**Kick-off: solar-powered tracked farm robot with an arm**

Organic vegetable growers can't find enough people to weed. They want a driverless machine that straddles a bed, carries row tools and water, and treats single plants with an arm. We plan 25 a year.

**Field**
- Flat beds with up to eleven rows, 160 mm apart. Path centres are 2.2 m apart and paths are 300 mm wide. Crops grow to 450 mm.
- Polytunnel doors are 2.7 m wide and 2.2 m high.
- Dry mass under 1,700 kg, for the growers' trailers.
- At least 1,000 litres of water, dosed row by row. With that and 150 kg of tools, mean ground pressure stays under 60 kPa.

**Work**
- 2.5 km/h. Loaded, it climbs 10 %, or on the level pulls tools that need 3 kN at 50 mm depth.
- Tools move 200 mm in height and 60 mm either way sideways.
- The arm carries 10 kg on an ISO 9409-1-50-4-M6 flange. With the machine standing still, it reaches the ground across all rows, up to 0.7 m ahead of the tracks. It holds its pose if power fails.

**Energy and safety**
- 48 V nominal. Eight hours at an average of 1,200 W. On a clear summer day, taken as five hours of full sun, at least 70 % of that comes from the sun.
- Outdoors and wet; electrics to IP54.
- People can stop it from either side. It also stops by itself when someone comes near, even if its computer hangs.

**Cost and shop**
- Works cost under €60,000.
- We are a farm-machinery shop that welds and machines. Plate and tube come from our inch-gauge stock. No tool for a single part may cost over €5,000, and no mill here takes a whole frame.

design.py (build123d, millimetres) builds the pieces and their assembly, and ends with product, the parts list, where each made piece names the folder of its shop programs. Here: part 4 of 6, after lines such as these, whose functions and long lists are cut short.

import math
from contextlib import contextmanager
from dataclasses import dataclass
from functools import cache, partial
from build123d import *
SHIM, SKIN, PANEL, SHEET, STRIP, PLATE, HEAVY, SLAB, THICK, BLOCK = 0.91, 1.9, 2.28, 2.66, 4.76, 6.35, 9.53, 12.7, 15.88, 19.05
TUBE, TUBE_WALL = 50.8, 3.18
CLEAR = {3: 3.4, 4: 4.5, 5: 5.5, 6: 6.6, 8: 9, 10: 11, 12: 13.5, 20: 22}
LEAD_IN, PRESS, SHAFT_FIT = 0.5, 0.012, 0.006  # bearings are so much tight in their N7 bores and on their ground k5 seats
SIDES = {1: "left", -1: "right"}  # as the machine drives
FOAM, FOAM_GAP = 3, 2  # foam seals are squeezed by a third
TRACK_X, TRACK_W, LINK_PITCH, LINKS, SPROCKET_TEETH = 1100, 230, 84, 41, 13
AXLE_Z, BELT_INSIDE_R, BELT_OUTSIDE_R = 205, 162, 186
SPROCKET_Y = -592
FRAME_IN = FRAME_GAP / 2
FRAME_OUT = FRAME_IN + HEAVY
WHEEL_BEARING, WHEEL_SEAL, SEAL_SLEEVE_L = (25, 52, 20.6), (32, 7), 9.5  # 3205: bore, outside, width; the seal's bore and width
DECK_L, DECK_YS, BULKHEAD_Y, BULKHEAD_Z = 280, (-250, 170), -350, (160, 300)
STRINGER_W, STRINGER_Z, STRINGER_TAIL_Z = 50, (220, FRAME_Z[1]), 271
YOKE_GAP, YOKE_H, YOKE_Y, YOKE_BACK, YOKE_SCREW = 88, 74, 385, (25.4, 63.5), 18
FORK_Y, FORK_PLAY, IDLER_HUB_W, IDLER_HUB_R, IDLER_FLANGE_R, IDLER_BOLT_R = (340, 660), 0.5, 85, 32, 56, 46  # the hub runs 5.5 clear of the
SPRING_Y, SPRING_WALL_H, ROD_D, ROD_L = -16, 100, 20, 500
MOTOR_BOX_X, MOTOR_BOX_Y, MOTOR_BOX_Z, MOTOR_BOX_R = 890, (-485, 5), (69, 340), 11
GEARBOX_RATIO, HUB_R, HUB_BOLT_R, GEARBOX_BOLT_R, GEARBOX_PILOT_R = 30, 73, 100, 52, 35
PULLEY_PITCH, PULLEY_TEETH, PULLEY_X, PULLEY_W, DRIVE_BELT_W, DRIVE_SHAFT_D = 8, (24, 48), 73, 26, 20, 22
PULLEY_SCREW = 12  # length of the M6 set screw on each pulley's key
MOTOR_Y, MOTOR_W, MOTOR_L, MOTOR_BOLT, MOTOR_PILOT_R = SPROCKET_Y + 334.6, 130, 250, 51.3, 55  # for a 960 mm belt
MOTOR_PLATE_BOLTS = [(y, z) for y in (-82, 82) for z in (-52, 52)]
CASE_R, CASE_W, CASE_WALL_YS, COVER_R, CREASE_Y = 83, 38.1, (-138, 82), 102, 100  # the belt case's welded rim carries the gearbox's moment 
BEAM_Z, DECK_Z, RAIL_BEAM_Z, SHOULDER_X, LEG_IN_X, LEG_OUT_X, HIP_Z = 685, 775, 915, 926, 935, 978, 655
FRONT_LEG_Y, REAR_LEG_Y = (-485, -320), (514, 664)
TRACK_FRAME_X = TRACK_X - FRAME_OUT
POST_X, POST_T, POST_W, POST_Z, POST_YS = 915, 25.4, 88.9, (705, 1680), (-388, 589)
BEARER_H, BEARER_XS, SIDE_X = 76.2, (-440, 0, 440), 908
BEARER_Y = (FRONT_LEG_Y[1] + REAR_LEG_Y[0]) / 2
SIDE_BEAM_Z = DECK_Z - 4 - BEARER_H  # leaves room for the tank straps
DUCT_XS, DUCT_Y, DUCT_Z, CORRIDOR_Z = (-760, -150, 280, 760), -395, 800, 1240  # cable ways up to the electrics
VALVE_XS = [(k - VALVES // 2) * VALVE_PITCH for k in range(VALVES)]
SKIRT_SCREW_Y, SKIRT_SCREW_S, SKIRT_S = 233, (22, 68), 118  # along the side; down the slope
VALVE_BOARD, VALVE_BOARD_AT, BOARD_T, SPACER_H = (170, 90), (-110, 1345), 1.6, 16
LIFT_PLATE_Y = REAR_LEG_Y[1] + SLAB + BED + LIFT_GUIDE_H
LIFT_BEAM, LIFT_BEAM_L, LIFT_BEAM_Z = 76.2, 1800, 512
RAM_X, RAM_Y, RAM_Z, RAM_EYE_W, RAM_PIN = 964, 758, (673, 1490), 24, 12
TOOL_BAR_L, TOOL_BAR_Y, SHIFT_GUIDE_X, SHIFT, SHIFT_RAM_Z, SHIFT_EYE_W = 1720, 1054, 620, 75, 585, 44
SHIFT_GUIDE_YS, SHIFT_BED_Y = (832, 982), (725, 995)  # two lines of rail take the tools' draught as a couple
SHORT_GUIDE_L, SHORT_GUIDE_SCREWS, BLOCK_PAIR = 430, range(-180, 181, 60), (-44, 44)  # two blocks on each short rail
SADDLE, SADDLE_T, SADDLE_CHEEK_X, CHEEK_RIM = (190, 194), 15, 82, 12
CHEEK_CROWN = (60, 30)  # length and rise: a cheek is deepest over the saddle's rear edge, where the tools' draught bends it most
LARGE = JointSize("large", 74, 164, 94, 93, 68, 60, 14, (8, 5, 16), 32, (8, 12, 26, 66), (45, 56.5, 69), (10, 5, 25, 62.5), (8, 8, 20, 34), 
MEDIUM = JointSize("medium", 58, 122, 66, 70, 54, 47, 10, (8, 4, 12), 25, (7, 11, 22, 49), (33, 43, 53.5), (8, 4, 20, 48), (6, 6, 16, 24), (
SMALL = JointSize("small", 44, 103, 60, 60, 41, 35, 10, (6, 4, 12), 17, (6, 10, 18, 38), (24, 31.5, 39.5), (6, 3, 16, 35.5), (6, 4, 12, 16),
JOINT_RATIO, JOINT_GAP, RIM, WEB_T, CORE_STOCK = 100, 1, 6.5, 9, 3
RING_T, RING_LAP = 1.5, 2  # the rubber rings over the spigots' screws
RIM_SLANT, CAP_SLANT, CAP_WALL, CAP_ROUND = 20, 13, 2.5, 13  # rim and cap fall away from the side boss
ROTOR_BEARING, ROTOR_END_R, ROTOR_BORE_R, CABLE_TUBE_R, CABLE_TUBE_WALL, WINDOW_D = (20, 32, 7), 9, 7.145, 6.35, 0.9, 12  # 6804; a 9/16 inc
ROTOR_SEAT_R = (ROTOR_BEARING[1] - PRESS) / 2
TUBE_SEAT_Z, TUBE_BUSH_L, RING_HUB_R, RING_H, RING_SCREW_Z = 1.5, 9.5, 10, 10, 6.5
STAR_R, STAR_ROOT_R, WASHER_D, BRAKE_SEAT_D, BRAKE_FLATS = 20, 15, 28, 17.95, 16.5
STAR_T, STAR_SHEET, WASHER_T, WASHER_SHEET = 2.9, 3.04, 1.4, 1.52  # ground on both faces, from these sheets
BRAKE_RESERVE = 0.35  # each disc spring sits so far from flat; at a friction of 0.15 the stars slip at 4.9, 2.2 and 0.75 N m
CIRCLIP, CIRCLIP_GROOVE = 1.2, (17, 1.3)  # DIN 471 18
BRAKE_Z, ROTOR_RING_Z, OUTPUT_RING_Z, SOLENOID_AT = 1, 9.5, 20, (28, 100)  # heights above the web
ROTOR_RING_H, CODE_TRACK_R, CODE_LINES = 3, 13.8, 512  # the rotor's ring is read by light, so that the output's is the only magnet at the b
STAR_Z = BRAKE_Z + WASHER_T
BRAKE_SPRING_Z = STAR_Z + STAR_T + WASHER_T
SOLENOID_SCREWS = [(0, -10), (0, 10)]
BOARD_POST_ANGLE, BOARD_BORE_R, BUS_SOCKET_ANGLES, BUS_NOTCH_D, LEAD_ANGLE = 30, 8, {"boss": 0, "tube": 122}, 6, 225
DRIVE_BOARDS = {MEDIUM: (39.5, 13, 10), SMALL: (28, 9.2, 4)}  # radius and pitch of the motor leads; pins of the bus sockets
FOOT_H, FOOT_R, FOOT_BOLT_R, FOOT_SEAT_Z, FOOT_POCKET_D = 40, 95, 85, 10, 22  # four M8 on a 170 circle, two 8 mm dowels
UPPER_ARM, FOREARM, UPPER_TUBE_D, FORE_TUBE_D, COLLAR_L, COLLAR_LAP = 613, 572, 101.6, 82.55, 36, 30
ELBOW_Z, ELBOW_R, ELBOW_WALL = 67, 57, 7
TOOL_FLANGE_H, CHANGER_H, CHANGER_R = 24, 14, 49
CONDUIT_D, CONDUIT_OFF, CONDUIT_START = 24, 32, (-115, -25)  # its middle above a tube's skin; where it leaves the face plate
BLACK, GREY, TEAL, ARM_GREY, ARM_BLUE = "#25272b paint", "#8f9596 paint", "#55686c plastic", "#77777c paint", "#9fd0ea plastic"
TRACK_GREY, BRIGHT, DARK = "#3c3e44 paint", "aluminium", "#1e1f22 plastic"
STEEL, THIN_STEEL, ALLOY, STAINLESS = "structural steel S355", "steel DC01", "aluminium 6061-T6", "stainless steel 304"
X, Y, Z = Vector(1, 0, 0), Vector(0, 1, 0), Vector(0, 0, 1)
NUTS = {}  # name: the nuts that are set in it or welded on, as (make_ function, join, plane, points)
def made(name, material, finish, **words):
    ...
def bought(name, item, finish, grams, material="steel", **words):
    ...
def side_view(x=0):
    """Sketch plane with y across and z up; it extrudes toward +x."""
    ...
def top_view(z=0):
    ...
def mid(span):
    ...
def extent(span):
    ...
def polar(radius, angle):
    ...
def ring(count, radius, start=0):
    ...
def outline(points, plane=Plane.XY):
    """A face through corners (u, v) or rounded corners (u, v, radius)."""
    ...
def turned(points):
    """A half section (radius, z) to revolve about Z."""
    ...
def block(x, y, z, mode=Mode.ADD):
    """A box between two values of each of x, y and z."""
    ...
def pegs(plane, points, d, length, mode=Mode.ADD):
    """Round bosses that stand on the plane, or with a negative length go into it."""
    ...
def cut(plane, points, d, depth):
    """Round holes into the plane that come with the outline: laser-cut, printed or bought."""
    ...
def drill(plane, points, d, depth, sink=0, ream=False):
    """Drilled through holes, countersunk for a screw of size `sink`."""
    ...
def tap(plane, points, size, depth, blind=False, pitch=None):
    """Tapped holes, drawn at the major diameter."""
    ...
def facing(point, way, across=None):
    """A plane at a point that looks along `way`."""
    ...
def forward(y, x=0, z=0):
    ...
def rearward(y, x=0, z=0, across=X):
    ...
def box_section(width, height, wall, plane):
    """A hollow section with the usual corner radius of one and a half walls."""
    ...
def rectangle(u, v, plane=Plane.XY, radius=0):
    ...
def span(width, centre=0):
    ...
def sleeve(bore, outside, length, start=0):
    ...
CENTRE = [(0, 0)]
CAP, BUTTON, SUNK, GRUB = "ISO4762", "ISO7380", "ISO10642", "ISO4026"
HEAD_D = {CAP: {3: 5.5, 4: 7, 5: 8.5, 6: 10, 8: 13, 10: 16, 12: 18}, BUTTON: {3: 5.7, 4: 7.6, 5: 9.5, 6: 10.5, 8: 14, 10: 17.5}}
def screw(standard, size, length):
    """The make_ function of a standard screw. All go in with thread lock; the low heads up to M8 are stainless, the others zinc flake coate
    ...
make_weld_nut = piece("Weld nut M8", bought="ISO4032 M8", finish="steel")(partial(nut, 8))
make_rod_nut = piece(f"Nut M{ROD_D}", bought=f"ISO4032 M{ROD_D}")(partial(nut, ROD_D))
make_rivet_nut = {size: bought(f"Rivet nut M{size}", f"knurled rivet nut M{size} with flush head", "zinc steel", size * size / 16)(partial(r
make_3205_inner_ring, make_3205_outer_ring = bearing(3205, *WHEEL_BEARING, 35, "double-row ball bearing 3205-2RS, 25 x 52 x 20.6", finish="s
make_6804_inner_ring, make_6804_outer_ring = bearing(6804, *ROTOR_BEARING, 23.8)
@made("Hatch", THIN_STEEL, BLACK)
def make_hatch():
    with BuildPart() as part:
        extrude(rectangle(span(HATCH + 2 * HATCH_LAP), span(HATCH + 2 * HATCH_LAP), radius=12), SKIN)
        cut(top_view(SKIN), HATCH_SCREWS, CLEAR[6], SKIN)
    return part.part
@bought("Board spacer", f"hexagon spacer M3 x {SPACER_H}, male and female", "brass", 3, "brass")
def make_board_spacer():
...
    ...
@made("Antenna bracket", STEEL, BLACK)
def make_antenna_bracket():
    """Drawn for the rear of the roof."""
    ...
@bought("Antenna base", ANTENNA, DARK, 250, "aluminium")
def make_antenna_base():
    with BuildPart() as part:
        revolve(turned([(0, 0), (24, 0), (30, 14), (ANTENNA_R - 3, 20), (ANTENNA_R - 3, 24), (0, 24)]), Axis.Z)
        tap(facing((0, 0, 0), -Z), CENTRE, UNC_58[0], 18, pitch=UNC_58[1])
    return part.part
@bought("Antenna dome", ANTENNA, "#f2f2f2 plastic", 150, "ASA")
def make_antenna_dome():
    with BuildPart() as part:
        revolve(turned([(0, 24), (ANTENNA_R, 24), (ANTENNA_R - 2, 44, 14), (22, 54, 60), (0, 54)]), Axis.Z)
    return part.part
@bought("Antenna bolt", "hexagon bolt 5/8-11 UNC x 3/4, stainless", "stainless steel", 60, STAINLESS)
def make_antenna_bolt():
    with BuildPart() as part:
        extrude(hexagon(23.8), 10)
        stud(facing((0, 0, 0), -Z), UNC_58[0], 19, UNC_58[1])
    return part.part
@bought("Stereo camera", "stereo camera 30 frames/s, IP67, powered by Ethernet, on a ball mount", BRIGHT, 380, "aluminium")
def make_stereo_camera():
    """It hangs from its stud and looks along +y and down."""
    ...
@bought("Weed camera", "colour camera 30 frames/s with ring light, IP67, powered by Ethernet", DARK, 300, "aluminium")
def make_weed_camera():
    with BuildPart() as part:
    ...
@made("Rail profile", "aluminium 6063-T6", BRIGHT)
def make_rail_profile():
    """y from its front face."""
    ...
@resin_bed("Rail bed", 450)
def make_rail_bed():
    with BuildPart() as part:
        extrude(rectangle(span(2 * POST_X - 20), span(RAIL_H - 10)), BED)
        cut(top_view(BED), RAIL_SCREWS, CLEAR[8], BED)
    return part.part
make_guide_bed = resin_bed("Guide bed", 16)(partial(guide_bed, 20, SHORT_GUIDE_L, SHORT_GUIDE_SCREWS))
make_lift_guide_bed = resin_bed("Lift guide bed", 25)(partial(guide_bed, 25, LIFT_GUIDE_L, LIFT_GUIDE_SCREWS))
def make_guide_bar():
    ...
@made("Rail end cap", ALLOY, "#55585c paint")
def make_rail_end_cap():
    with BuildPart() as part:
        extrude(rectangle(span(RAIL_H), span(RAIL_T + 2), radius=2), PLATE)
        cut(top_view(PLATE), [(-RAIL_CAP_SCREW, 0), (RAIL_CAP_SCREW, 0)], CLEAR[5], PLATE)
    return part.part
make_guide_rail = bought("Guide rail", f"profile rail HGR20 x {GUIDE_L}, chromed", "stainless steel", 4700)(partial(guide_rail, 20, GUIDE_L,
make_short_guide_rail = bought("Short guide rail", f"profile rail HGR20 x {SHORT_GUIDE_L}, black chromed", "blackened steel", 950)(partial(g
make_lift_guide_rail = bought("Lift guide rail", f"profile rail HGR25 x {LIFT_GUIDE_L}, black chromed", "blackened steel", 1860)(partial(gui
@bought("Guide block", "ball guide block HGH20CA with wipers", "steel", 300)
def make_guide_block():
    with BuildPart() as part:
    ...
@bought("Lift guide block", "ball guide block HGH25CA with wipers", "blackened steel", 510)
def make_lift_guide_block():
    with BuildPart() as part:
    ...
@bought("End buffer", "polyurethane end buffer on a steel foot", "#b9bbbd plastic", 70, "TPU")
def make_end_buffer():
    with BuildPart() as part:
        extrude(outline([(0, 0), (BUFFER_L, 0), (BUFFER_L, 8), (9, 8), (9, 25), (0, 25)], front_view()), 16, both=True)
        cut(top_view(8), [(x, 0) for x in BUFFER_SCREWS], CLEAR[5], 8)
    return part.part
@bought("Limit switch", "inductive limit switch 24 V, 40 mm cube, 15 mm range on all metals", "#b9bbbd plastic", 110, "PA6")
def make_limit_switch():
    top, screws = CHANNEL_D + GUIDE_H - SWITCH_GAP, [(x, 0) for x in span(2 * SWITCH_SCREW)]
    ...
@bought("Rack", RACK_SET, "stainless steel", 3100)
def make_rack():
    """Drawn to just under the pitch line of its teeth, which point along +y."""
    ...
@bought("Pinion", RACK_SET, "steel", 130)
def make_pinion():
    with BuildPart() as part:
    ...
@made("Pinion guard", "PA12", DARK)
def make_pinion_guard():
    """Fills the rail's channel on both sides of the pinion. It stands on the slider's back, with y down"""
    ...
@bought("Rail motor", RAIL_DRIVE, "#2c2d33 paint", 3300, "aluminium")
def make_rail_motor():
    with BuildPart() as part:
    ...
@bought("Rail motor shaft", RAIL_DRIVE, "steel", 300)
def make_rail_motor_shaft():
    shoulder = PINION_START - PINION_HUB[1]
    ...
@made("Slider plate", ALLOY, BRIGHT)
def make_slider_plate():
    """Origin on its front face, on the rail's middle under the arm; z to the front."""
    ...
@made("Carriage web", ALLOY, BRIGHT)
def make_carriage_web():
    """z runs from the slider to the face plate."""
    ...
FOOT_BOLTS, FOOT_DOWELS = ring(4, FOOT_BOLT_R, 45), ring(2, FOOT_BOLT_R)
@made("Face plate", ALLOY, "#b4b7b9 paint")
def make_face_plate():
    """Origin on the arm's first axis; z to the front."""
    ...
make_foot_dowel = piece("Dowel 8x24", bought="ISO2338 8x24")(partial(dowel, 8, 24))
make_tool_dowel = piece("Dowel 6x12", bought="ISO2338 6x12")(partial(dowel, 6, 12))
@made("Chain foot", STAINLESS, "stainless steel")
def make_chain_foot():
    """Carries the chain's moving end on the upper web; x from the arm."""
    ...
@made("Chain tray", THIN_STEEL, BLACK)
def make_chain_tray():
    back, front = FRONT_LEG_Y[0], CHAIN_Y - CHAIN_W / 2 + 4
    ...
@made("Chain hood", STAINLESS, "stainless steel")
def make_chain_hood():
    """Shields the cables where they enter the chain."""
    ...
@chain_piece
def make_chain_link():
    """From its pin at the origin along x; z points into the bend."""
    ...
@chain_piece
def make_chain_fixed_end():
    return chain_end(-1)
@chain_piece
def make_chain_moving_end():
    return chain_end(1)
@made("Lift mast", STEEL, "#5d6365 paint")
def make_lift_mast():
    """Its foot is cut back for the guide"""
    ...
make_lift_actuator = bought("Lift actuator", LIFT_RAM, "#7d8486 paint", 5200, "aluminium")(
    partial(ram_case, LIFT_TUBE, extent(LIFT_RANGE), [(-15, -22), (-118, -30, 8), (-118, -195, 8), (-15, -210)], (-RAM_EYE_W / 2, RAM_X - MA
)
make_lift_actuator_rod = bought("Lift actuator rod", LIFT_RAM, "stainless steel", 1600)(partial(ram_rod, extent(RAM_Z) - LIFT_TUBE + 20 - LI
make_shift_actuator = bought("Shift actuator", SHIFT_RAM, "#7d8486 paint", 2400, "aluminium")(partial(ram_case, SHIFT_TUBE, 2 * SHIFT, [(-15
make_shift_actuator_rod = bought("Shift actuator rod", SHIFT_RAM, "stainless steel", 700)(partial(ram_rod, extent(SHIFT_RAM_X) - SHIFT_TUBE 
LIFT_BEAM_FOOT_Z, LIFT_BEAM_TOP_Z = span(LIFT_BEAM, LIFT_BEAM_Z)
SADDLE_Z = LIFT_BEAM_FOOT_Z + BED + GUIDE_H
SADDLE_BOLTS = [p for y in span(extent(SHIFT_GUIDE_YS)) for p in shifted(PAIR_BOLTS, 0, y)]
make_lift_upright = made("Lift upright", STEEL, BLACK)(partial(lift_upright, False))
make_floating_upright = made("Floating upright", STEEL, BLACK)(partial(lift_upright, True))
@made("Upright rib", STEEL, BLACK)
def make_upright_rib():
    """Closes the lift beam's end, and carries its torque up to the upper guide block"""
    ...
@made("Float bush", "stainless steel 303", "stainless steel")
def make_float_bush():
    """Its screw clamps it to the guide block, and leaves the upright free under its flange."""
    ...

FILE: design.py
@made("Lift beam", STEEL, BLACK)
def make_lift_beam():
    with BuildPart() as part:
        extrude(box_section(LIFT_BEAM, LIFT_BEAM, STRIP, side_view()), LIFT_BEAM_L / 2, both=True)
    return part.part


@made("Shift bed", STEEL, BLACK)
def make_shift_bed():
    """Welded under the lift beam; it carries both lines of rail."""
    with BuildPart() as part:
        extrude(rectangle(span(SHORT_GUIDE_L + 10), SHIFT_BED_Y, radius=6), -THICK)
        tap(Plane.XY, [(x, y) for x in SHORT_GUIDE_SCREWS for y in SHIFT_GUIDE_YS], 5, THICK)
    return part.part


@made("Saddle", STEEL, BLACK)
def make_saddle():
    """It stands on four guide blocks; its underside is milled after welding."""
    with BuildPart() as part:
        extrude(rectangle(*map(span, SADDLE), radius=5), SADDLE_T)
        drill(top_view(SADDLE_T), SADDLE_BOLTS, CLEAR[5], SADDLE_T)
    return part.part


@made("Saddle cheek", STEEL, BLACK)
def make_saddle_cheek():
    """Reaches back from the saddle, and round the tool bar."""
    (front, back), seat, (low, high) = span(SADDLE[1], mid(SHIFT_GUIDE_YS)), SADDLE_Z + SADDLE_T, span(LIFT_BEAM + 2 * CHEEK_RIM, LIFT_BEAM_Z)
    end, bar = TOOL_BAR_Y + LIFT_BEAM / 2 + CHEEK_RIM, LIFT_BEAM + 0.4
    crown = [(y, high + CHEEK_CROWN[1], 30) for y in span(CHEEK_CROWN[0], back)]
    with BuildPart() as part:
        extrude(outline([(front + 6, seat), (back, seat), (back, low, 12), (end, low, 16), (end, high, 16), *crown[::-1], (front + 6, seat + 14, 5)], side_view()), HEAVY / 2, both=True)
        extrude(rectangle(span(bar, TOOL_BAR_Y), span(bar, LIFT_BEAM_Z), side_view(), 1.5 * STRIP), HEAVY, both=True, mode=Mode.SUBTRACT)
    return part.part


def ram_lug(foot):
    """An eye for an actuator's bolt, which is the origin, above the corners `foot`."""
    with BuildPart() as part:
        extrude(outline([*foot, (18, 0), (18, 18, 18), (-18, 18, 18), (-18, 0)], side_view()), SLAB / 2, both=True)
        tap(side_view(SLAB / 2), CENTRE, RAM_PIN, SLAB)
    return part.part


LUG_BACK = LIFT_PLATE_Y + SLAB - RAM_Y
make_lift_lug = made("Lift lug", STEEL, BLACK)(partial(ram_lug, [(LUG_BACK, 0), (LUG_BACK, -115), (LUG_BACK + 15, -115)]))
make_shift_lug = made("Shift lug", STEEL, BLACK)(partial(ram_lug, [(u, LIFT_BEAM_TOP_Z - SHIFT_RAM_Z) for u in span(60)]))
make_saddle_lug = made("Saddle lug", STEEL, BLACK)(partial(ram_lug, [(u, SADDLE_Z + SADDLE_T - SHIFT_RAM_Z) for u in span(40)]))


@made("Tool bar", STEEL, BLACK)
def make_tool_bar():
    """Row units hang on the pairs of holes, one pair under each water valve."""
    with BuildPart() as part:
        extrude(box_section(LIFT_BEAM, LIFT_BEAM, STRIP, side_view()), TOOL_BAR_L / 2, both=True)
        drill(top_view(LIFT_BEAM / 2), [(x + u, 12) for x in VALVE_XS for u in (-25, 25)], CLEAR[10], LIFT_BEAM)
    return part.part


# ---------------------------------------------------------------- arm

JOINT_SIZES = (LARGE, MEDIUM, SMALL)


def sized(register):
    """The make_ functions of a piece that comes in the three joint sizes; `register` names the piece of one size."""
    return lambda build: {size: register(size)(partial(build, size)) for size in JOINT_SIZES}


def round_seat(size, face, radius):
    """Planes round a spigot joint whose face is `face`, one at each of its radial screws."""
    count = size.seat_screws[0]
    places = (face.location * Rot(0, 0, 360 * (k + 0.5) / count) * Pos(radius, 0, -size.spigot / 2 - 0.5) for k in range(count))
    return [facing(place.position, place.x_axis.direction, face.z_dir) for place in places]


def seat_section(size):
    """Half section of the bore that takes a spigot, from its mouth at z = 0 down."""
    return [(size.seat_r + LEAD_IN, 0), (size.seat_r, -LEAD_IN), (size.seat_r, -size.spigot - 1), (size.seat_r - CORE_STOCK, -size.spigot - 1)]


def seat_holes(size, face):
    screw_size = size.seat_screws[1]
    for plane in round_seat(size, face, size.boss_r):
        drill(plane, CENTRE, CLEAR[screw_size], size.boss_r - size.seat_r + 0.5, sink=screw_size)


def bore_seat(size, face):
    with Locations(face):
        add(Solid.revolve(turned([(0, 0), *seat_section(size), (0, -size.spigot - 1)]), 360, Axis.Z), mode=Mode.SUBTRACT)
    seat_holes(size, face)


def spigot_wall(size):
    return size.boss_r - size.seat_r


def spigot_section(size):
    """Half section of a spigot that points down from z = 0, from its bore round to its root."""
    r = size.seat_r - 0.03
    return [(size.seat_r - spigot_wall(size), -size.spigot), (r - LEAD_IN, -size.spigot), (r, LEAD_IN - size.spigot), (r, 0)]


def spigot_holes(size):
    for plane in round_seat(size, Plane.XY, size.seat_r):
        tap(plane, CENTRE, size.seat_screws[1], spigot_wall(size) + 0.5)


def boss_face(size):
    return facing((size.boss_x, 0, size.boss_z), X, Z)


def web_top(size):
    return size.web_z + WEB_T


def plate_z(size):
    """Where the bearing plate lies, between gear and motor."""
    return size.gear_z[3] + 1, size.gear_z[3] + 10


def board_posts(size):
    return ring(3, size.board_r - 5, BOARD_POST_ANGLE)


def cap_posts(size):
    return ring(size.cap_screws[0], size.cap_screws[3], 180 / size.cap_screws[0])


def bus_socket(size, side):
    """Both stand upright on the board, where a finger reaches them once the cap is off."""
    return polar(0.7 * size.board_r, BUS_SOCKET_ANGLES[side])


def screw_circle(screws, start=0):
    return ring(screws[0], screws[3], start)


SOLENOID = Rot(0, 0, SOLENOID_AT[1]) * Pos(SOLENOID_AT[0], 0)
LEAD_HOLE_D = 6


def lead_hole(size):
    """The motor's leads pass the web straight over the winding, outside the rotor."""
    return polar(min(size.motor_r[1] + 7, size.motor_r[2] - 5), LEAD_ANGLE)


def slanted(z, angle):
    return Plane(Pos(0, 0, z) * Rot(0, -angle, 0))


def rim_plane(size):
    return slanted(size.length, RIM_SLANT)


def rim_top(size):
    return size.length + size.radius * math.tan(math.radians(RIM_SLANT))


def housing_bore(size):
    """Half section of a housing's inside, from the output end: gear, bearing plate, stator, rotor bearing, then the room under the cap."""
    (_, _, shoulder, _), (_, body, flange), stator = size.gear_z, size.gear_r, size.motor_r[2]
    bearing, lip, room = ROTOR_SEAT_R, ROTOR_BEARING[1] / 2 - 2.5, size.radius - RIM
    plate, winding, seat = plate_z(size)[1], size.motor_z[1], size.web_z + ROTOR_BEARING[2]
    front = [(flange + 0.5, JOINT_GAP), (flange + 0.5, shoulder), (body + LEAD_IN, shoulder), (body, shoulder + LEAD_IN), (body, plate), (stator + LEAD_IN, plate), (stator, plate + LEAD_IN), (stator, winding), (stator - 2, winding)]
    web = [(stator - 2, size.web_z), (bearing + LEAD_IN, size.web_z), (bearing, size.web_z + LEAD_IN), (bearing, seat), (lip, seat)]
    return front + web + [(lip, web_top(size)), (room, web_top(size)), (room, rim_top(size) + 1)]


def housing_blank(size, past=0):
    """Barrel and side boss, blended, before the barrel's ends are cut."""
    with BuildPart() as part:
        pegs(top_view(-20), CENTRE, 2 * size.radius, 2 * size.length)
        pegs(side_view(), [(0, size.boss_z)], 2 * size.boss_r, size.boss_x + past)
        fillet([edge for edge in part.edges() if edge.geom_type == GeomType.BSPLINE], 3)
    return part.part


def boss_pocket(size, past=0):
    """The cored hollow of the side boss, down to the barrel."""
    with BuildPart() as part:
        pegs(side_view(), [(0, size.boss_z)], 2 * (size.seat_r - CORE_STOCK), size.boss_x + past)
        pegs(Plane.XY, CENTRE, 2 * size.radius - 1, size.length, Mode.SUBTRACT)
    return part.part


def window_z(size):
    return web_top(size) + 1 + WINDOW_D / 2


@sized(lambda size: made(f"{size.name.capitalize()} housing", "aluminium A356", ARM_GREY))
def make_housing(size):
    body, pocket, web = housing_blank(size), boss_pocket(size), top_view(web_top(size))
    with BuildPart() as part:
        add(body)
        split(bisect_by=top_view(JOINT_GAP))
        split(bisect_by=rim_plane(size), keep=Keep.BOTTOM)
        revolve(turned([(0, JOINT_GAP), *housing_bore(size), (0, rim_top(size) + 1)]), Axis.Z, mode=Mode.SUBTRACT)
        add(pocket, mode=Mode.SUBTRACT)
        bore_seat(size, boss_face(size))
        drill(side_view(size.radius - 0.5), [(0, window_z(size))], WINDOW_D, RIM + 1)
        drill(web, [lead_hole(size)], LEAD_HOLE_D, WEB_T)
        _, screw_size, length, _ = size.gear_screws
        tap(facing((0, 0, size.gear_z[2]), -Z, X), screw_circle(size.gear_screws, 180 / size.gear_screws[0]), screw_size, length - size.gear_z[2] + size.gear_z[1] + 1, blind=True)
        tap(web, [*board_posts(size), *(tuple((SOLENOID * Pos(*p)).position)[:2] for p in SOLENOID_SCREWS)], 3, 6, blind=True)
        tap(web, cap_posts(size), size.cap_screws[1], 2 * size.cap_screws[1] + 1.5, blind=True)
    return part.part


def cap_seat_z(size):
    _, screw_size, length, _ = size.cap_screws
    return web_top(size) - 2 * screw_size + length


def cap_skin(size, under=0):
    """The cap's outside as a solid, or with `under` its inside."""
    with BuildPart() as part:
        pegs(Plane.XY, CENTRE, 2 * (size.radius - under), 2 * size.length)
        split(bisect_by=slanted(size.length + size.cap_h, CAP_SLANT).offset(-under), keep=Keep.BOTTOM)
        fillet(part.faces().sort_by(Axis.Z)[-1].edges(), CAP_ROUND - under)
    return part.part


@sized(lambda size: made(f"{size.name.capitalize()} cap", "PA12", ARM_BLUE))
def make_cap(size):
    """A shell with a lip that enters the housing, and a post round each screw."""
    skin, room, lip, rim = cap_skin(size), cap_skin(size, CAP_WALL), size.radius - RIM - 0.3, rim_plane(size).offset(FOAM_GAP)
    screw_size, seat, top = size.cap_screws[1], cap_seat_z(size), 2 * size.length
    head, above = HEAD_D[CAP][screw_size] + 1, top_view(top)
    with BuildPart() as part:
        add(skin.split(rim))
        add(Solid.make_cylinder(lip, top).split(rim.offset(-FOAM_GAP - 3.7)).split(rim, Keep.BOTTOM))
        add([room.split(rim.offset(3)), Solid.make_cylinder(lip - 2, top).split(rim.offset(3), Keep.BOTTOM)], mode=Mode.SUBTRACT)
        pegs(top_view(web_top(size)), cap_posts(size), screw_size + 4, seat - web_top(size))
        pegs(top_view(seat - 4), cap_posts(size), head + 3, size.length)
        add(skin, mode=Mode.INTERSECT)
        cut(above, cap_posts(size), head, top - seat)
        cut(above, cap_posts(size), CLEAR[screw_size], top)
    return part.part


def oval(long, short):
    """An ellipse in eight arcs."""
    points = [(long * u, short * v) for u, v in ring(16, 1)]
    return Face(Wire([Edge.make_three_point_arc(*(points[(k + step) % 16] for step in range(3))) for k in range(0, 16, 2)]))


@sized(lambda size: made(f"{size.name.capitalize()} cap gasket", "foam", "black rubber"))
def make_cap_gasket(size):
    """Closed-cell EPDM, drawn at its free thickness."""
    outside, inside, stretch = size.radius - 0.3, size.radius - RIM, 1 / math.cos(math.radians(RIM_SLANT))
    with BuildPart() as part:
        extrude(oval(outside * stretch - 0.5, outside), FOAM, dir=Z)
        extrude(oval(inside * stretch + 0.8, inside), FOAM, dir=Z, mode=Mode.SUBTRACT)
    return part.part


def gear(part, share):
    def register(size):
        item = f"high-torque strain wave gear size {size.gear}, ratio {JOINT_RATIO}, with crossed roller output bearing and shaft seal"
        return bought(f"{part} {size.gear}", item, "steel", round(share * size.grams[0]))

    return register


GEAR_DISC = 14  # the output's thickness


def cup_r(size):
    return size.gear_r[1] - 12 if size is not SMALL else size.gear_r[0] - 1


@sized(gear("Circular spline", 0.55))
def make_circular_spline(size):
    (face, front, back, end), (output, body, flange) = size.gear_z, size.gear_r
    race = [(output + 0.05, face + 9), (output + 2.05, face + 7), (output + 0.05, face + 5)]
    with BuildPart() as part:
        revolve(turned([(output + 0.05, face + 1), (output + 5, face + 1), (output + 5, front), (flange, front), (flange, back), (body - 0.02, back), (body - 0.02, end), (cup_r(size) + 0.3, end), (cup_r(size) + 0.3, face + GEAR_DISC + 1), (output + 0.05, face + GEAR_DISC + 1), *race]), Axis.Z)
        cut(top_view(back), screw_circle(size.gear_screws, 180 / size.gear_screws[0]), CLEAR[size.gear_screws[1]], back - front)
    return part.part


@sized(gear("Flexspline", 0.33))
def make_flexspline(size):
    (face, _, _, end), output, cup = size.gear_z, size.gear_r[0], cup_r(size)
    race, disc = [(output, face + 5), (output + 2, face + 7), (output, face + 9)], face + GEAR_DISC
    with BuildPart() as part:
        revolve(turned([(11, face), (output, face), *race, (output, disc), (cup, disc), (cup, end - 1), (cup - 1, end - 1), (cup - 1, disc + 1), (7.5, disc + 1), (7.5, face + 4), (11, face + 4)]), Axis.Z)
        _, screw_size, length, _ = size.output_screws
        tap(facing((0, 0, face), -Z, X), screw_circle(size.output_screws), screw_size, length - face + 1)
    return part.part


@sized(gear("Wave generator", 0.12))
def make_wave_generator(size):
    return sleeve(2 * ROTOR_END_R, 2 * cup_r(size) - 2.2, 11, size.gear_z[3] - 12)


def motor(part, share, finish):
    return lambda size: bought(f"{size.name.capitalize()} {part}", f"frameless brushless motor 48 V, {2 * size.motor_r[2]} x {extent(size.motor_z)}", finish, round(share * size.grams[1]))


@sized(motor("stator", 0.7, "copper"))
def make_stator(size):
    return sleeve(2 * size.motor_r[1] + 1, 2 * size.motor_r[2] - 0.05, extent(size.motor_z), size.motor_z[0])


@sized(motor("rotor", 0.3, "blackened steel"))
def make_rotor(size):
    return sleeve(2 * size.motor_r[0] + 0.05, 2 * size.motor_r[1], extent(size.motor_z), size.motor_z[0])


def rotor_end_z(size):
    return web_top(size) + ROTOR_RING_Z + ROTOR_RING_H


def fitted_height(size):
    """Of the brake's disc spring."""
    return size.brake_spring[0] + BRAKE_RESERVE


def circlip_groove(size):
    """Radius, and from where to where."""
    top = web_top(size) + BRAKE_SPRING_Z + fitted_height(size) + CIRCLIP
    return CIRCLIP_GROOVE[0] / 2, top - CIRCLIP_GROOVE[1], top


@sized(lambda size: made(f"{size.name.capitalize()} rotor shaft", "steel C45", "steel"))
def make_rotor_shaft(size):
    end, seat, shoulder, rotor, brake = ROTOR_END_R + 0.01, (ROTOR_BEARING[0] + SHAFT_FIT) / 2, 11.75, size.motor_r[0], BRAKE_SEAT_D / 2
    start, ledge, stop, (first, last) = size.gear_z[3] - 12, web_top(size) + BRAKE_Z, rotor_end_z(size), size.motor_z
    root, low, high = circlip_groove(size)
    front = [(end - 0.4, start), (end, start + 0.4), (end, start + 11), (seat - 0.3, start + 11), (seat, start + 11.3), (seat, plate_z(size)[1]), (shoulder, plate_z(size)[1]), (shoulder, first - 1)]
    middle = [(rotor - 0.3, first - 1), (rotor, first - 0.7), (rotor, last), (rotor + 1.5, last), (rotor + 1.5, last + 2), (shoulder, last + 2), (shoulder, size.web_z)]
    back = [(seat, size.web_z), (seat, ledge - 0.3), (seat - 0.3, ledge), (brake, ledge), (brake, low), (root, low), (root, high), (brake, high), (brake, stop - 0.4), (brake - 0.4, stop)]
    with BuildPart() as part:
        revolve(turned([(ROTOR_BORE_R, start), *front, *middle, *back, (ROTOR_BORE_R, stop)]), Axis.Z)
        for side in SIDES:  # flats for the friction washers
            block(span(2 * seat), (side * BRAKE_FLATS / 2, side * seat), (ledge, stop), Mode.SUBTRACT)
    return part.part


@sized(lambda size: made(f"{size.name.capitalize()} bearing plate", ALLOY, BRIGHT))
def make_bearing_plate(size):
    (low, high), rim, seat = plate_z(size), size.gear_r[1] - 0.025, ROTOR_SEAT_R
    floor = high - ROTOR_BEARING[2] - 0.2  # end play for the rotor's bearings
    with BuildPart() as part:
        revolve(turned([(seat - 2.5, low), (rim, low), (rim, high - LEAD_IN), (rim - LEAD_IN, high), (seat + LEAD_IN, high), (seat, high - LEAD_IN), (seat, floor), (seat - 2.5, floor)]), Axis.Z)
    return part.part


CABLE_WAY_R = CABLE_TUBE_R - CABLE_TUBE_WALL


@sized(lambda size: made(f"{size.name.capitalize()} output flange", "aluminium 7075-T6", BRIGHT))
def make_output_flange(size):
    face, rim, bore = size.gear_z[0], size.seat_r + 3, CABLE_TUBE_R + 0.05
    with BuildPart() as part:
        hub = [(rim, 0), (rim, face - 2.5), (size.gear_r[0], face - 2.5), (size.gear_r[0], face), (10.98, face), (10.98, face + 2.5), (10.5, face + 3)]
        revolve(turned([*spigot_section(size), *hub, (bore + LEAD_IN, face + 3), (bore, face + 3 - LEAD_IN), (bore, TUBE_SEAT_Z), (CABLE_WAY_R, TUBE_SEAT_Z), (CABLE_WAY_R, 0), (size.seat_r - spigot_wall(size), 0)]), Axis.Z)
        drill(top_view(face), screw_circle(size.output_screws), CLEAR[size.output_screws[1]], face)
        spigot_holes(size)
    return part.part


def cable_tube_length(size):
    return web_top(size) + OUTPUT_RING_Z + RING_H - 1 - TUBE_SEAT_Z


@sized(lambda size: made(f"{size.name.capitalize()} cable tube", STAINLESS, "stainless steel"))
def make_cable_tube(size):
    return sleeve(2 * CABLE_WAY_R, 2 * CABLE_TUBE_R, cable_tube_length(size))


make_tube_bush = bought("Tube bush", "dry-running polymer bush 1/2 x 9/16 x 3/8 inch", DARK, 1, "PTFE")(partial(sleeve, 2 * CABLE_TUBE_R + 0.1, 2 * ROTOR_BORE_R + 0.08, TUBE_BUSH_L, -TUBE_BUSH_L))
make_lead_guard = bought("Lead guard", "polyamide spacer sleeve 6 x 4.3 x 18", "#e8e4d8 plastic", 1, "PA6")(partial(sleeve, 4.3, LEAD_HOLE_D - 0.05, 2 * WEB_T, -WEB_T))


@made("Brake star", "wear steel 450 HB", "steel")
def make_brake_star():
    """It runs free on the shaft between two friction washers, and slips when the pin falls in at speed.
    Its teeth widen outward, so that they bear on the pin's side and can't push it back."""
    tooth = ((STAR_ROOT_R, -9, 1), (STAR_R, -14, 0.6), (STAR_R, 14, 0.6), (STAR_ROOT_R, 9, 1))
    points = [(*polar(r, a + 60 * k), bend) for k in range(6) for r, a, bend in tooth]
    with BuildPart() as part:
        extrude(outline(points), STAR_T)
        drill(top_view(STAR_T), CENTRE, 2 * ROTOR_END_R, STAR_T, ream=True)
    return part.part


@made("Friction washer", "phosphor bronze", "bronze")
def make_friction_washer():
    with BuildPart() as part:
        with BuildSketch():
            Circle(WASHER_D / 2)
            with BuildSketch(mode=Mode.SUBTRACT):
                Circle(BRAKE_SEAT_D / 2 + 0.12)
                Rectangle(WASHER_D, BRAKE_FLATS + 0.2, mode=Mode.INTERSECT)
        extrude(amount=WASHER_T)
    return part.part


def brake_spring(size):
    thickness, height, newtons = size.brake_spring
    return bought(f"{size.name.capitalize()} brake spring", f"disc spring {WASHER_D} x 18.2 x {thickness}, {height} high, {newtons} N at {fitted_height(size):g}", "blackened steel", round(2.8 * thickness, 1), "spring steel", flexible=True)


@sized(brake_spring)
def make_brake_spring(size):
    """Drawn 0.3 into the circlip, which holds it down."""
    thickness, height = size.brake_spring[0], fitted_height(size) + 0.3
    with BuildPart() as part:
        revolve(turned([(WASHER_D / 2, 0), (WASHER_D / 2, thickness), (9.1, height), (9.1, height - thickness)]), Axis.Z)
    return part.part


@bought("Circlip", "circlip DIN 471 18 x 1.2", "blackened steel", 1, "spring steel", flexible=True)
def make_circlip():
    root = CIRCLIP_GROOVE[0] / 2
    with BuildPart() as part:
        pegs(Plane.XY, [(0.4, 0)], 2 * root + 4, CIRCLIP)
        pegs(Plane.XY, [(-root - 1.6, y) for y in (-3, 3)], 4.4, CIRCLIP)
        cut(top_view(CIRCLIP), CENTRE, 2 * root, CIRCLIP)
        block((-2 * root, 0), span(1.6), (0, CIRCLIP), Mode.SUBTRACT)
    return part.part


@bought("Brake solenoid", "pin brake solenoid 24 V 2 W, spring applied, 4 mm stroke, 7 N m", "blackened steel", 10)
def make_brake_solenoid():
    """Drawn with its pin, which points along -x, drawn back."""
    with BuildPart() as part:
        extrude(rectangle((-4.5, 5), span(13), radius=1.5), 11)
        pegs(facing((-4.5, 0, STAR_Z + STAR_T / 2), -X), CENTRE, 4, 2.8)
        extrude(rectangle(span(7), span(27), radius=3), 3)
        cut(top_view(3), SOLENOID_SCREWS, CLEAR[3], 3)
    return part.part


make_rotor_encoder_ring = bought("Rotor encoder ring", f"reflective code ring 18 x 30, {CODE_LINES} lines, 150 an inch", "stainless steel", 10, "stainless steel")(partial(sleeve, 2 * ROTOR_END_R, 30, ROTOR_RING_H))
RING_SCREW = facing((CABLE_TUBE_R + 4, 0, RING_SCREW_Z), X, Z)


@bought("Output encoder ring", "two-pole magnetic encoder ring 12.7 x 30, absolute, on a hub with set screw", DARK, 14, "aluminium")
def make_output_encoder_ring():
    """Its lip rests on the cable tube's end. It comes off, so that the board can be changed."""
    bore = CABLE_TUBE_R + 0.02
    with BuildPart() as part:
        revolve(turned([(bore, 0), (15, 0), (15, 4), (RING_HUB_R, 4), (RING_HUB_R, RING_H), (CABLE_WAY_R, RING_H), (CABLE_WAY_R, RING_H - 1), (bore, RING_H - 1)]), Axis.Z)
        tap(RING_SCREW, CENTRE, 3, 4.5)
    return part.part


def lead_pads(size):
    """Where the motor's three leads are soldered in."""
    radius, pitch, _ = DRIVE_BOARDS[size]
    return [Rot(0, 0, LEAD_ANGLE) * Pos(radius, k * pitch) for k in (-1, 0, 1)]

def drive_board(size):
    """With notches for the cap's posts, and one for the bus that comes up from the side boss."""
    face = top_view(BOARD_T)
    with BuildPart() as part:
        pegs(Plane.XY, CENTRE, 2 * size.board_r, BOARD_T)
        cut(face, CENTRE, 2 * BOARD_BORE_R, BOARD_T)
        cut(face, cap_posts(size), 9, BOARD_T)
        cut(face, board_posts(size), 3.2, BOARD_T)
        cut(face, [tuple(pad.position) for pad in lead_pads(size)], 1.75, BOARD_T)
        cut(face, [(size.board_r, 0)], BUS_NOTCH_D, BOARD_T)
    return part.part


make_arm_drive_board = made("Arm drive board", "FR4", "green")(partial(drive_board, MEDIUM))
make_wrist_drive_board = made("Wrist drive board", "FR4", "green")(partial(drive_board, SMALL))


@sized(lambda size: bought(f"{size.name.capitalize()} joint ring", f"rubber sealing ring {2 * size.boss_r} x {size.spigot} with an axial lip, greased", "black rubber", size.boss_r // 6, "rubber EPDM"))
def make_joint_ring(size):
    """It grips the boss, and its lip runs on the turned end face of the next housing; drawn 0.4 into that face."""
    bore, outside, lip, face = size.boss_r, size.boss_r + RING_T, size.radius - 1, JOINT_GAP + 0.4
    with BuildPart() as part:
        revolve(turned([(bore, -size.spigot), (outside, -size.spigot), (outside, -3), (lip, face), (lip - 1, face), (bore, -1.5)]), Axis.Z)
    return part.part


def collar_r(size, tube_d):
    return max(size.boss_r, tube_d / 2 + 0.7)


@sized(lambda size: bought(f"{size.name.capitalize()} seam ring", f"flat rubber sealing ring {2 * size.boss_r} x {size.spigot + RING_LAP}", "black rubber", size.boss_r // 6, "rubber EPDM"))
def make_seam_ring(size):
    """Where nothing turns, it is stretched over the seam and onto the collar; drawn 0.2 into both."""
    boss, rim = size.boss_r - 0.2, collar_r(size, FORE_TUBE_D) - 0.2
    with BuildPart() as part:
        pegs(top_view(RING_LAP), CENTRE, 2 * (rim + RING_T), -RING_LAP - size.spigot)
        cut(top_view(RING_LAP), CENTRE, 2 * rim, RING_LAP)
        cut(Plane.XY, CENTRE, 2 * boss, size.spigot)
    return part.part


FOOT_TOP = top_view(FOOT_H)


def foot_section():
    inside = [(r, FOOT_H + z) for r, z in seat_section(LARGE)]
    return [(FOOT_R, 0), (FOOT_R, FOOT_SEAT_Z), (LARGE.boss_r, FOOT_H - LARGE.spigot - 1), (LARGE.boss_r, FOOT_H), *inside, (inside[-1][0], 0)]


@made("Arm foot", ALLOY, BRIGHT)
def make_arm_foot():
    seat = top_view(FOOT_SEAT_Z)
    with BuildPart() as part:
        revolve(turned(foot_section()), Axis.Z)
        with BuildSketch(seat):
            with PolarLocations(FOOT_BOLT_R + 10, 4, 45):
                SlotCenterToCenter(20, FOOT_POCKET_D)
        extrude(amount=FOOT_H, mode=Mode.SUBTRACT)
        drill(seat, FOOT_BOLTS, CLEAR[8], FOOT_SEAT_Z)
        drill(facing((0, 0, 0), -Z, X), FOOT_DOWELS, 8.1, 20)
        seat_holes(LARGE, FOOT_TOP)
    return part.part


ELBOW_FACES = (facing((0, 0, 0), -Z, X), facing((MEDIUM.boss_x, 0, ELBOW_Z), X, Z))


def elbow_body(ball, leg, past=0):
    """A ball with a leg toward each face."""
    with BuildPart() as part:
        with Locations((0, 0, ELBOW_Z)):
            Sphere(ball, rotation=(0, -45, 0))
        for face, length in zip(ELBOW_FACES, (ELBOW_Z, MEDIUM.boss_x)):
            pegs(face.offset(past), CENTRE, 2 * leg, -length - past + (1 if face.z_dir.X else 0))
    return part.part


@made("Elbow", "aluminium A356", ARM_GREY)
def make_elbow():
    body, room = elbow_body(ELBOW_R, MEDIUM.boss_r), elbow_body(ELBOW_R - ELBOW_WALL, MEDIUM.seat_r - CORE_STOCK, 1)
    with BuildPart() as part:
        add(body)
        add(room, mode=Mode.SUBTRACT)
        for face in ELBOW_FACES:
            bore_seat(MEDIUM, face)
    return part.part


def collar(size, tube_d):
    """Joins a tube, bonded on its lap, to a side boss."""
    rim, lap, end = collar_r(size, tube_d), tube_d / 2 - TUBE_WALL - 0.1, COLLAR_L + COLLAR_LAP
    flare = [(rim, 0), (rim, 6), (tube_d / 2, COLLAR_L - 8), (tube_d / 2, COLLAR_L)]
    with BuildPart() as part:
        revolve(turned([*spigot_section(size), *flare, (lap, COLLAR_L), (lap, end - 1), (lap - 1, end), (lap - 4, end), (lap - 4, COLLAR_L - 14), (size.seat_r - spigot_wall(size), 4)]), Axis.Z)
        spigot_holes(size)
    return part.part


make_shoulder_collar = made("Shoulder collar", ALLOY, BRIGHT)(partial(collar, LARGE, UPPER_TUBE_D))
make_upper_arm_collar = made("Upper arm collar", ALLOY, BRIGHT)(partial(collar, MEDIUM, UPPER_TUBE_D))
make_forearm_collar = made("Forearm collar", ALLOY, BRIGHT)(partial(collar, MEDIUM, FORE_TUBE_D))
make_wrist_collar = made("Wrist collar", ALLOY, BRIGHT)(partial(collar, SMALL, FORE_TUBE_D))
UPPER_TUBE_L = UPPER_ARM - LARGE.boss_x - MEDIUM.boss_x - 2 * COLLAR_L
FORE_TUBE_L = FOREARM - MEDIUM.boss_x - SMALL.boss_x - 2 * COLLAR_L
make_upper_arm_tube = made("Upper arm tube", ALLOY, BRIGHT)(partial(sleeve, UPPER_TUBE_D - 2 * TUBE_WALL, UPPER_TUBE_D, UPPER_TUBE_L))
make_forearm_tube = made("Forearm tube", ALLOY, BRIGHT)(partial(sleeve, FORE_TUBE_D - 2 * TUBE_WALL, FORE_TUBE_D, FORE_TUBE_L))
TOOL_BOLTS, TOOL_DOWEL = ring(4, 25, 45), [(25, 0)]  # ISO 9409-1-50-4-M6


@made("Tool flange", ALLOY, BRIGHT)
def make_tool_flange():
    """z = 0 on the joint. Its face is ISO 9409-1-50-4-M6: a 63 pilot, a 31.5 recess and a 6 dowel hole."""
    face, floor = -TOOL_FLANGE_H, TOOL_FLANGE_H - SMALL.spigot - 1
    seat = facing((0, 0, face), -Z, X)
    with BuildPart() as part:
        outside = [(15.75, face), (31, face), (31.5, face + LEAD_IN), (31.5, face + 3), (SMALL.boss_r, face + 3), (SMALL.boss_r, 0)]
        revolve(turned([*outside, *seat_section(SMALL)[:-1], (10, -SMALL.spigot - 1), (10, face + 6), (15.75, face + 6)]), Axis.Z)
        tap(seat, TOOL_BOLTS, 6, floor)
        drill(seat, TOOL_DOWEL, 6, floor, ream=True)
        seat_holes(SMALL, Plane.XY)
    return part.part


@bought("Tool changer", "tool changer, robot side, ISO 9409-1-50-4-M6, with contacts and force sensor", BRIGHT, 280, "aluminium")
def make_tool_changer():
    face = top_view(CHANGER_H)
    with BuildPart() as part:
        revolve(turned([(0, 0), (31.55, 0), (31.55, -2.5), (CHANGER_R, -2.5), (CHANGER_R, CHANGER_H - 4), (CHANGER_R - 12, CHANGER_H - 4), (CHANGER_R - 12, CHANGER_H), (12, CHANGER_H), (12, CHANGER_H - 6), (0, CHANGER_H - 6)]), Axis.Z)
        cut(face, ring(6, CHANGER_R), 12, CHANGER_H + 3)
        cut(face, TOOL_BOLTS, CLEAR[6], CHANGER_H)
        cut(face, TOOL_BOLTS, 11, 6.5)
        cut(top_view(6), TOOL_DOWEL, 6.05, 6)
    return part.part


def conduit_strap(d):
    """A band round a tube of diameter d, with the conduit's eye toward +x."""
    eye = d / 2 + CONDUIT_OFF
    with BuildPart() as part:
        with BuildSketch():
            Circle(d / 2 + 2.5)
            with Locations((eye, 0)):
                Circle(CONDUIT_D / 2 + 7)
            with Locations((d / 2 + 10, 0)):
                Rectangle(26, 30)
            Circle(d / 2, mode=Mode.SUBTRACT)
            with Locations((eye, 0)):
                Circle(CONDUIT_D / 2 + 1, mode=Mode.SUBTRACT)
        extrude(amount=6, both=True)
    return part.part


def strap(name, d):
    return bought(name, f"conduit strap with holder and clip, for a tube of {d:.0f}", DARK, 45, "PA6")(partial(conduit_strap, d))


make_upper_arm_strap = strap("Upper arm strap", UPPER_TUBE_D)
make_forearm_strap = strap("Forearm strap", FORE_TUBE_D)
make_wrist_strap = strap("Wrist strap", 2 * SMALL.radius)

# ---------------------------------------------------------------- putting it together

PLACES = {}  # piece: where its copies stand
BODIES = {"frame": []}
JOINS, JOINTS, LOOPS, COUPLES, DRIVES, STOPS, SPRINGS = [], [], [], [], [], [], []
ORDER = []
benches = [ORDER]  # the list of steps in hand; a group opens a new one


def located(place):
    return place.location if isinstance(place, Plane) else place


def copy_of(make, place, body="frame"):
    """Sets one copy in its place, and gives its name."""
    PLACES.setdefault(make.piece, []).append(located(place))
    name = f"{make.piece}-{len(PLACES[make.piece])}"
    BODIES.setdefault(body, []).append(name)
    return name


def step(names, way=None, travel=None, **words):
    benches[-1].append({"put": list(names), **({"from": way, "travel": travel} if way is not None else {}), **words})
    return names


def put(make, place, way=None, travel=None, body="frame", **words):
    return put_all(make, [place], way, travel, body, **words)[0]

def put_all(make, places, way, travel, body="frame", **words):
    """Copies that go on in one step; then the nuts that they carry."""
    names = step([copy_of(make, place, body) for place in places], way, travel, **words)
    make()
    for name, place in zip(names, places):
        for make_nut, how, plane, points in NUTS[make.piece]:
            seat = located(place) * plane.location
            join(how, name, *put_all(make_nut, [seat * Pos(*point) for point in points], seat.z_axis.direction, 14, body))
    return names


def fit_grommets(make, wall, planes, **words):
    """Each is pushed in against its plane's normal."""
    join("snap", wall, *(put(make, plane, **words or {"way": plane.z_dir, "travel": 12}) for plane in planes))


def fasten(standard, size, length, seat, points, body="frame", beyond=None):
    """Screws whose heads bear on the plane `seat`; `beyond` is the rest of the way in to a hidden one."""
    seat = located(seat)
    names, way = [copy_of(screw(standard, size, length), seat * Pos(*point), body) for point in points], seat.z_axis.direction
    return step(names, way, length + 2) if beyond is None else step(names, path=[way * (length + 2), beyond])


def join(how, one, *others):
    JOINS.extend([one, other, how] for other in others)


weld = partial(join, "weld")


@contextmanager
def group(name, way=None, travel=None, **words):
    """What is built inside is built aside, and then goes on as one."""
    benches.append([])
    yield
    steps = benches.pop()
    benches[-1].append({"group": name, "steps": steps})
    step([f"@{name}"], way, travel, **words)


def joint(name, kind, on, at, axis, moves=None, **words):
    JOINTS.append({"name": name, "type": kind, "on": on, "moves": moves or name, "at": at, "axis": axis, **words})


def drive(name, by, rated, peak, speed):
    DRIVES.append({"joint": name, "by": by, "rated": rated, "peak": peak, "speed": speed, "brake": True})


def on_side(side, x=0, y=0, z=0):
    """For a piece that is drawn for the left side and is the same turned round."""
    return Pos(side * x, y, z) * Rot(0, 0, 90 - 90 * side)


def outward(side, x, y=0, z=0):
    """A plane that looks out to one side, with y across."""
    return facing((side * x, y, z), X * side, Y)


def upright(side, points):
    """(y, z) as the points of an outward plane."""
    return [(y, side * z) for y, z in points]


def weld_portal(name, leg, plates, strips, pad, top, top_place, way):
    """A closed box. The strips of its inner flange are butt-welded through, from both sides, before the back plate goes on."""
    middle = mid(leg)
    with group(name, way, 300):
        face = put(plates[0], Pos(0, leg[0] + PLATE / 2, 0))
        flanges = [put(make, on_side(side, 0, middle), Y, 200) for make in strips for side in SIDES]
        pads = [put(pad, Pos(side * (POST_X - SLAB / 2), middle, 0), Y, 200) for side in SIDES]
        lid = put(top, top_place, Y, 200)
        back = put(plates[1], Pos(0, leg[1] - PLATE / 2, 0), Y, 50)
    for plate in (face, back):
        weld(plate, *flanges, *pads, lid)
    weld(lid, *pads)
    weld(*flanges[:2])
    for upper, lower in zip(flanges[:-4], flanges[2:-2]):
        weld(upper, lower)
    return face, back, lid, dict(zip(SIDES, zip(flanges[-4:-2], flanges[-2:])))


def weld_stringer(side, plate):
    """A tapering box on the inner track plate, from the motor box to the rear leg."""
    x, y, fall = side * (TRACK_FRAME_X - (STRINGER_W - STRIP) / 2), mid(STRINGER_Y), STRINGER_Z[1] - STRINGER_TAIL_Z
    top = Pos(x, y, STRINGER_Z[1] - fall / 2) * Rot(-math.degrees(math.atan(fall / extent(STRINGER_Y))), 0, 0)
    flanges = put_all(make_stringer_flange, [top, Pos(x, y, STRINGER_Z[0] + STRIP)], -X * side, 60)
    web = put(make_stringer_web, Pos(side * (TRACK_FRAME_X - STRINGER_W + STRIP / 2), 0, 0), -X * side, 20)
    weld(plate, *flanges)
    weld(web, *flanges)
    return web


def weld_track_frame(side):
    x, name, face = side * TRACK_X, SIDES[side], TRACK_X + FRAME_OUT
    with group(f"{name} track frame", X * side, 400):
        inner = put(make_inner_track_plate, Pos(x - side * (FRAME_IN + HEAVY / 2), 0, 0))
        bridges = [put(make_track_bulkhead, Pos(x, BULKHEAD_Y, 0), X * side, 120), put(make_spring_wall, Pos(x, SPRING_Y, AXLE_Z), X * side, 120)]
        bridges += put_all(make_track_deck, [Pos(x, y, BULKHEAD_Z[1]) for y in DECK_YS], X * side, 120)
        bridges += put_all(make_fork_plate, [Pos(x, 0, z) for z in span(YOKE_H + 2 * FORK_PLAY + HEAVY, AXLE_Z)], X * side, 120)
        outer = put(make_outer_track_plate, Pos(x + side * (FRAME_IN + HEAVY / 2), 0, 0), X * side, 50)
        rim = put(make_belt_case_rim, outward(side, face, SPROCKET_Y, AXLE_Z), X * side, 20)
        walls = put_all(make_belt_case_wall, [facing((side * face, y, AXLE_Z), X * side, Z) for y in CASE_WALL_YS], X * side, 50)
        box = put(make_left_motor_box if side > 0 else make_right_motor_box, Pos(side * MOTOR_BOX_X, 0, 0), -X * side, 160)
        ends = [put(make, on_side(side, MOTOR_BOX_X, y - way * PLATE / 2), Y * way, 30) for make, y, way in zip((make_motor_box_end, make_motor_box_back), MOTOR_BOX_Y, (-1, 1))]
        weld(ends[1], weld_stringer(side, inner))
    weld(inner, *bridges, box)
    weld(outer, *bridges, rim, *walls)
    weld(rim, *walls)
    weld(box, *ends)
    return inner, outer, box, bridges[1]


def weld_chassis():
    """Portals, track frames and beams are one MIG-welded frame."""
    front = weld_portal("front portal", FRONT_LEG_Y, (make_front_portal_face, make_front_portal_back), (make_front_inner_flange, make_front_outer_flange), make_front_post_pad, make_front_portal_top, Pos(0, 0, RAIL_BEAM_Z), None)
    frames = {side: weld_track_frame(side) for side in SIDES}
    beams = [put(make_tank_bearer if x else make_middle_bearer, Pos(x, BEARER_Y, DECK_Z - BEARER_H / 2), Y, 100) for x in BEARER_XS]
    sides = put_all(make_side_beam, [on_side(side, SIDE_X - TUBE / 2, BEARER_Y, SIDE_BEAM_Z + BEARER_H / 2) for side in SIDES], Y, 100)
    rear = weld_portal("rear portal", REAR_LEG_Y, (make_rear_portal_plate,) * 2, (make_rear_inner_flange, make_rear_foot_flange, make_rear_outer_flange), make_rear_post_pad, make_rear_portal_top, Pos(0, mid(REAR_LEG_Y), DECK_Z), Y)
    weld(front[1], *beams, *sides)
    weld(rear[0], *beams, *sides)
    for side, beam in zip(SIDES, sides):
        weld(frames[side][0], *rear[:2], *rear[3][side])
        weld(frames[side][2], *front[:2], *front[3][side])
        weld(rear[1], put(make_guide_bar, lift_guide_seat(side), Y, 30))
        weld(beam, *put_all(make_skirt_bracket, [on_side(side, 0, BEARER_Y + y) for y in (-SKIRT_SCREW_Y, SKIRT_SCREW_Y)], X * side, 120))
    # Once it is coated, each cable hole gets its grommet
    fit_grommets(make_portal_grommet, front[2], [facing((x, DUCT_Y, RAIL_BEAM_Z), Z) for x in DUCT_XS])
    for plate, plane in ((front[1], rearward(FRONT_LEG_Y[1], *BOOM_FEED)), (rear[0], forward(REAR_LEG_Y[0], *BOOM_FEED)), (rear[1], rearward(REAR_LEG_Y[1], *BOOM_FEED))):
        fit_grommets(make_portal_grommet, plate, [plane])
    fit_grommets(make_feed_grommet, front[0], [forward(FRONT_LEG_Y[0], *CHAIN_FEED)])
    for side in SIDES:
        through_window = [X * 20 * side, Vector(0, MOTOR_Y - MOTOR_FEED[0], AXLE_Z - MOTOR_FEED[1]), X * 300 * side]
        fit_grommets(make_feed_grommet, frames[side][2], [outward(side, MOTOR_BOX_X + PLATE, *MOTOR_FEED)], path=through_window)
    return frames


def fit_wheel_bearings(place, stack, wheel, shaft, wheel_body, shaft_body):
    for turn in (0, 180):
        seat = place * Rot(turn, 0, 0) * Pos(0, 0, wheel_shoulder(stack))
        way, face = seat.z_axis.direction, seat * Pos(0, 0, WHEEL_BEARING[2])
        inner, outer = step([copy_of(make_3205_inner_ring, seat, shaft_body), copy_of(make_3205_outer_ring, seat, wheel_body)], way, 45)
        join("press", shaft, inner)
        join("glue", shaft, put(make_seal_sleeve, face, way, 25, shaft_body))  # the retaining compound seals its bore too
        join("press", wheel, outer, put(make_mud_seal, face * Pos(0, 0, 1), way, 25, wheel_body))


def fit_track_drive(side):
    name = SIDES[side]
    track, gear_input, rotor_body = f"{name} track", f"{name} gearbox input", f"{name} motor"
    hub_at, motor_at = (facing((side * TRACK_X, y, AXLE_Z), X * side, Z).location for y in (SPROCKET_Y, MOTOR_Y))
    plate_at, input_at = outward(side, TRACK_X + FRAME_OUT, MOTOR_Y, AXLE_Z).location, outward(side, TRACK_X, SPROCKET_Y, AXLE_Z).location
    with group(f"{name} wheel drive", path=[X * (-43 * side), Y * -450]):
        _, hub, shaft = step([copy_of(make_wheel_gearbox_case, hub_at), copy_of(make_wheel_gearbox_hub, hub_at, track), copy_of(make_wheel_gearbox_input, input_at, gear_input)])
        sprocket = put(make_sprocket, hub_at, -X * side, 90, track)
        fasten(CAP, 10, 35, hub_at * Pos(0, 0, -BLOCK / 2) * Rot(180, 0, 0), ring(8, HUB_BOLT_R, 22.5), track)
    fasten(BUTTON, 10, 25, hub_at * Pos(0, 0, FRAME_OUT), ring(8, GEARBOX_BOLT_R))
    large = put(make_gearbox_pulley, input_at * Pos(0, 0, PULLEY_X), X * side, 40, gear_input)
    fasten(GRUB, 6, PULLEY_SCREW, input_at * Pos(0, 0, PULLEY_X) * PULLEY_SEAT.location, CENTRE, gear_input, beyond=Y * 40)
    with group(f"{name} track motor", X * side, MOTOR_L + 40):
        stator, rotor = step([copy_of(make_track_motor, plate_at), copy_of(make_track_motor_rotor, plate_at, rotor_body)])
        put(make_motor_plate, plate_at, X * side, 50)
        fasten(SUNK, 8, 20, plate_at * Pos(0, 0, PLATE), MOTOR_BOLTS)
        small = put(make_motor_pulley, plate_at * Pos(0, 0, PULLEY_X - FRAME_OUT), X * side, 40, rotor_body)
        fasten(GRUB, 6, PULLEY_SCREW, plate_at * Pos(0, 0, PULLEY_X - FRAME_OUT) * PULLEY_SEAT.location, CENTRE, rotor_body, beyond=Y * 10)
    fasten(BUTTON, 8, 16, plate_at * Pos(0, 0, PLATE), MOTOR_PLATE_BOLTS)
    belt = put(make_drive_belt, outward(side, TRACK_X + PULLEY_X + PULLEY_W / 2, SPROCKET_Y, AXLE_Z), in_place="wound")  # slipped on with the motor slid forward
    for body, place in ((track, hub_at), (gear_input, hub_at), (rotor_body, motor_at)):
        joint(body, "hinge", "frame", place.position, X)
    COUPLES.append({"follows": gear_input, "drive": track, "ratio": -GEARBOX_RATIO, "between": [shaft, hub], "unit": True})
    COUPLES.append({"follows": rotor_body, "drive": gear_input, "between": [small, large], "belt": belt})
    drive(track, [stator, rotor], 540, 1100, 280)
    return sprocket
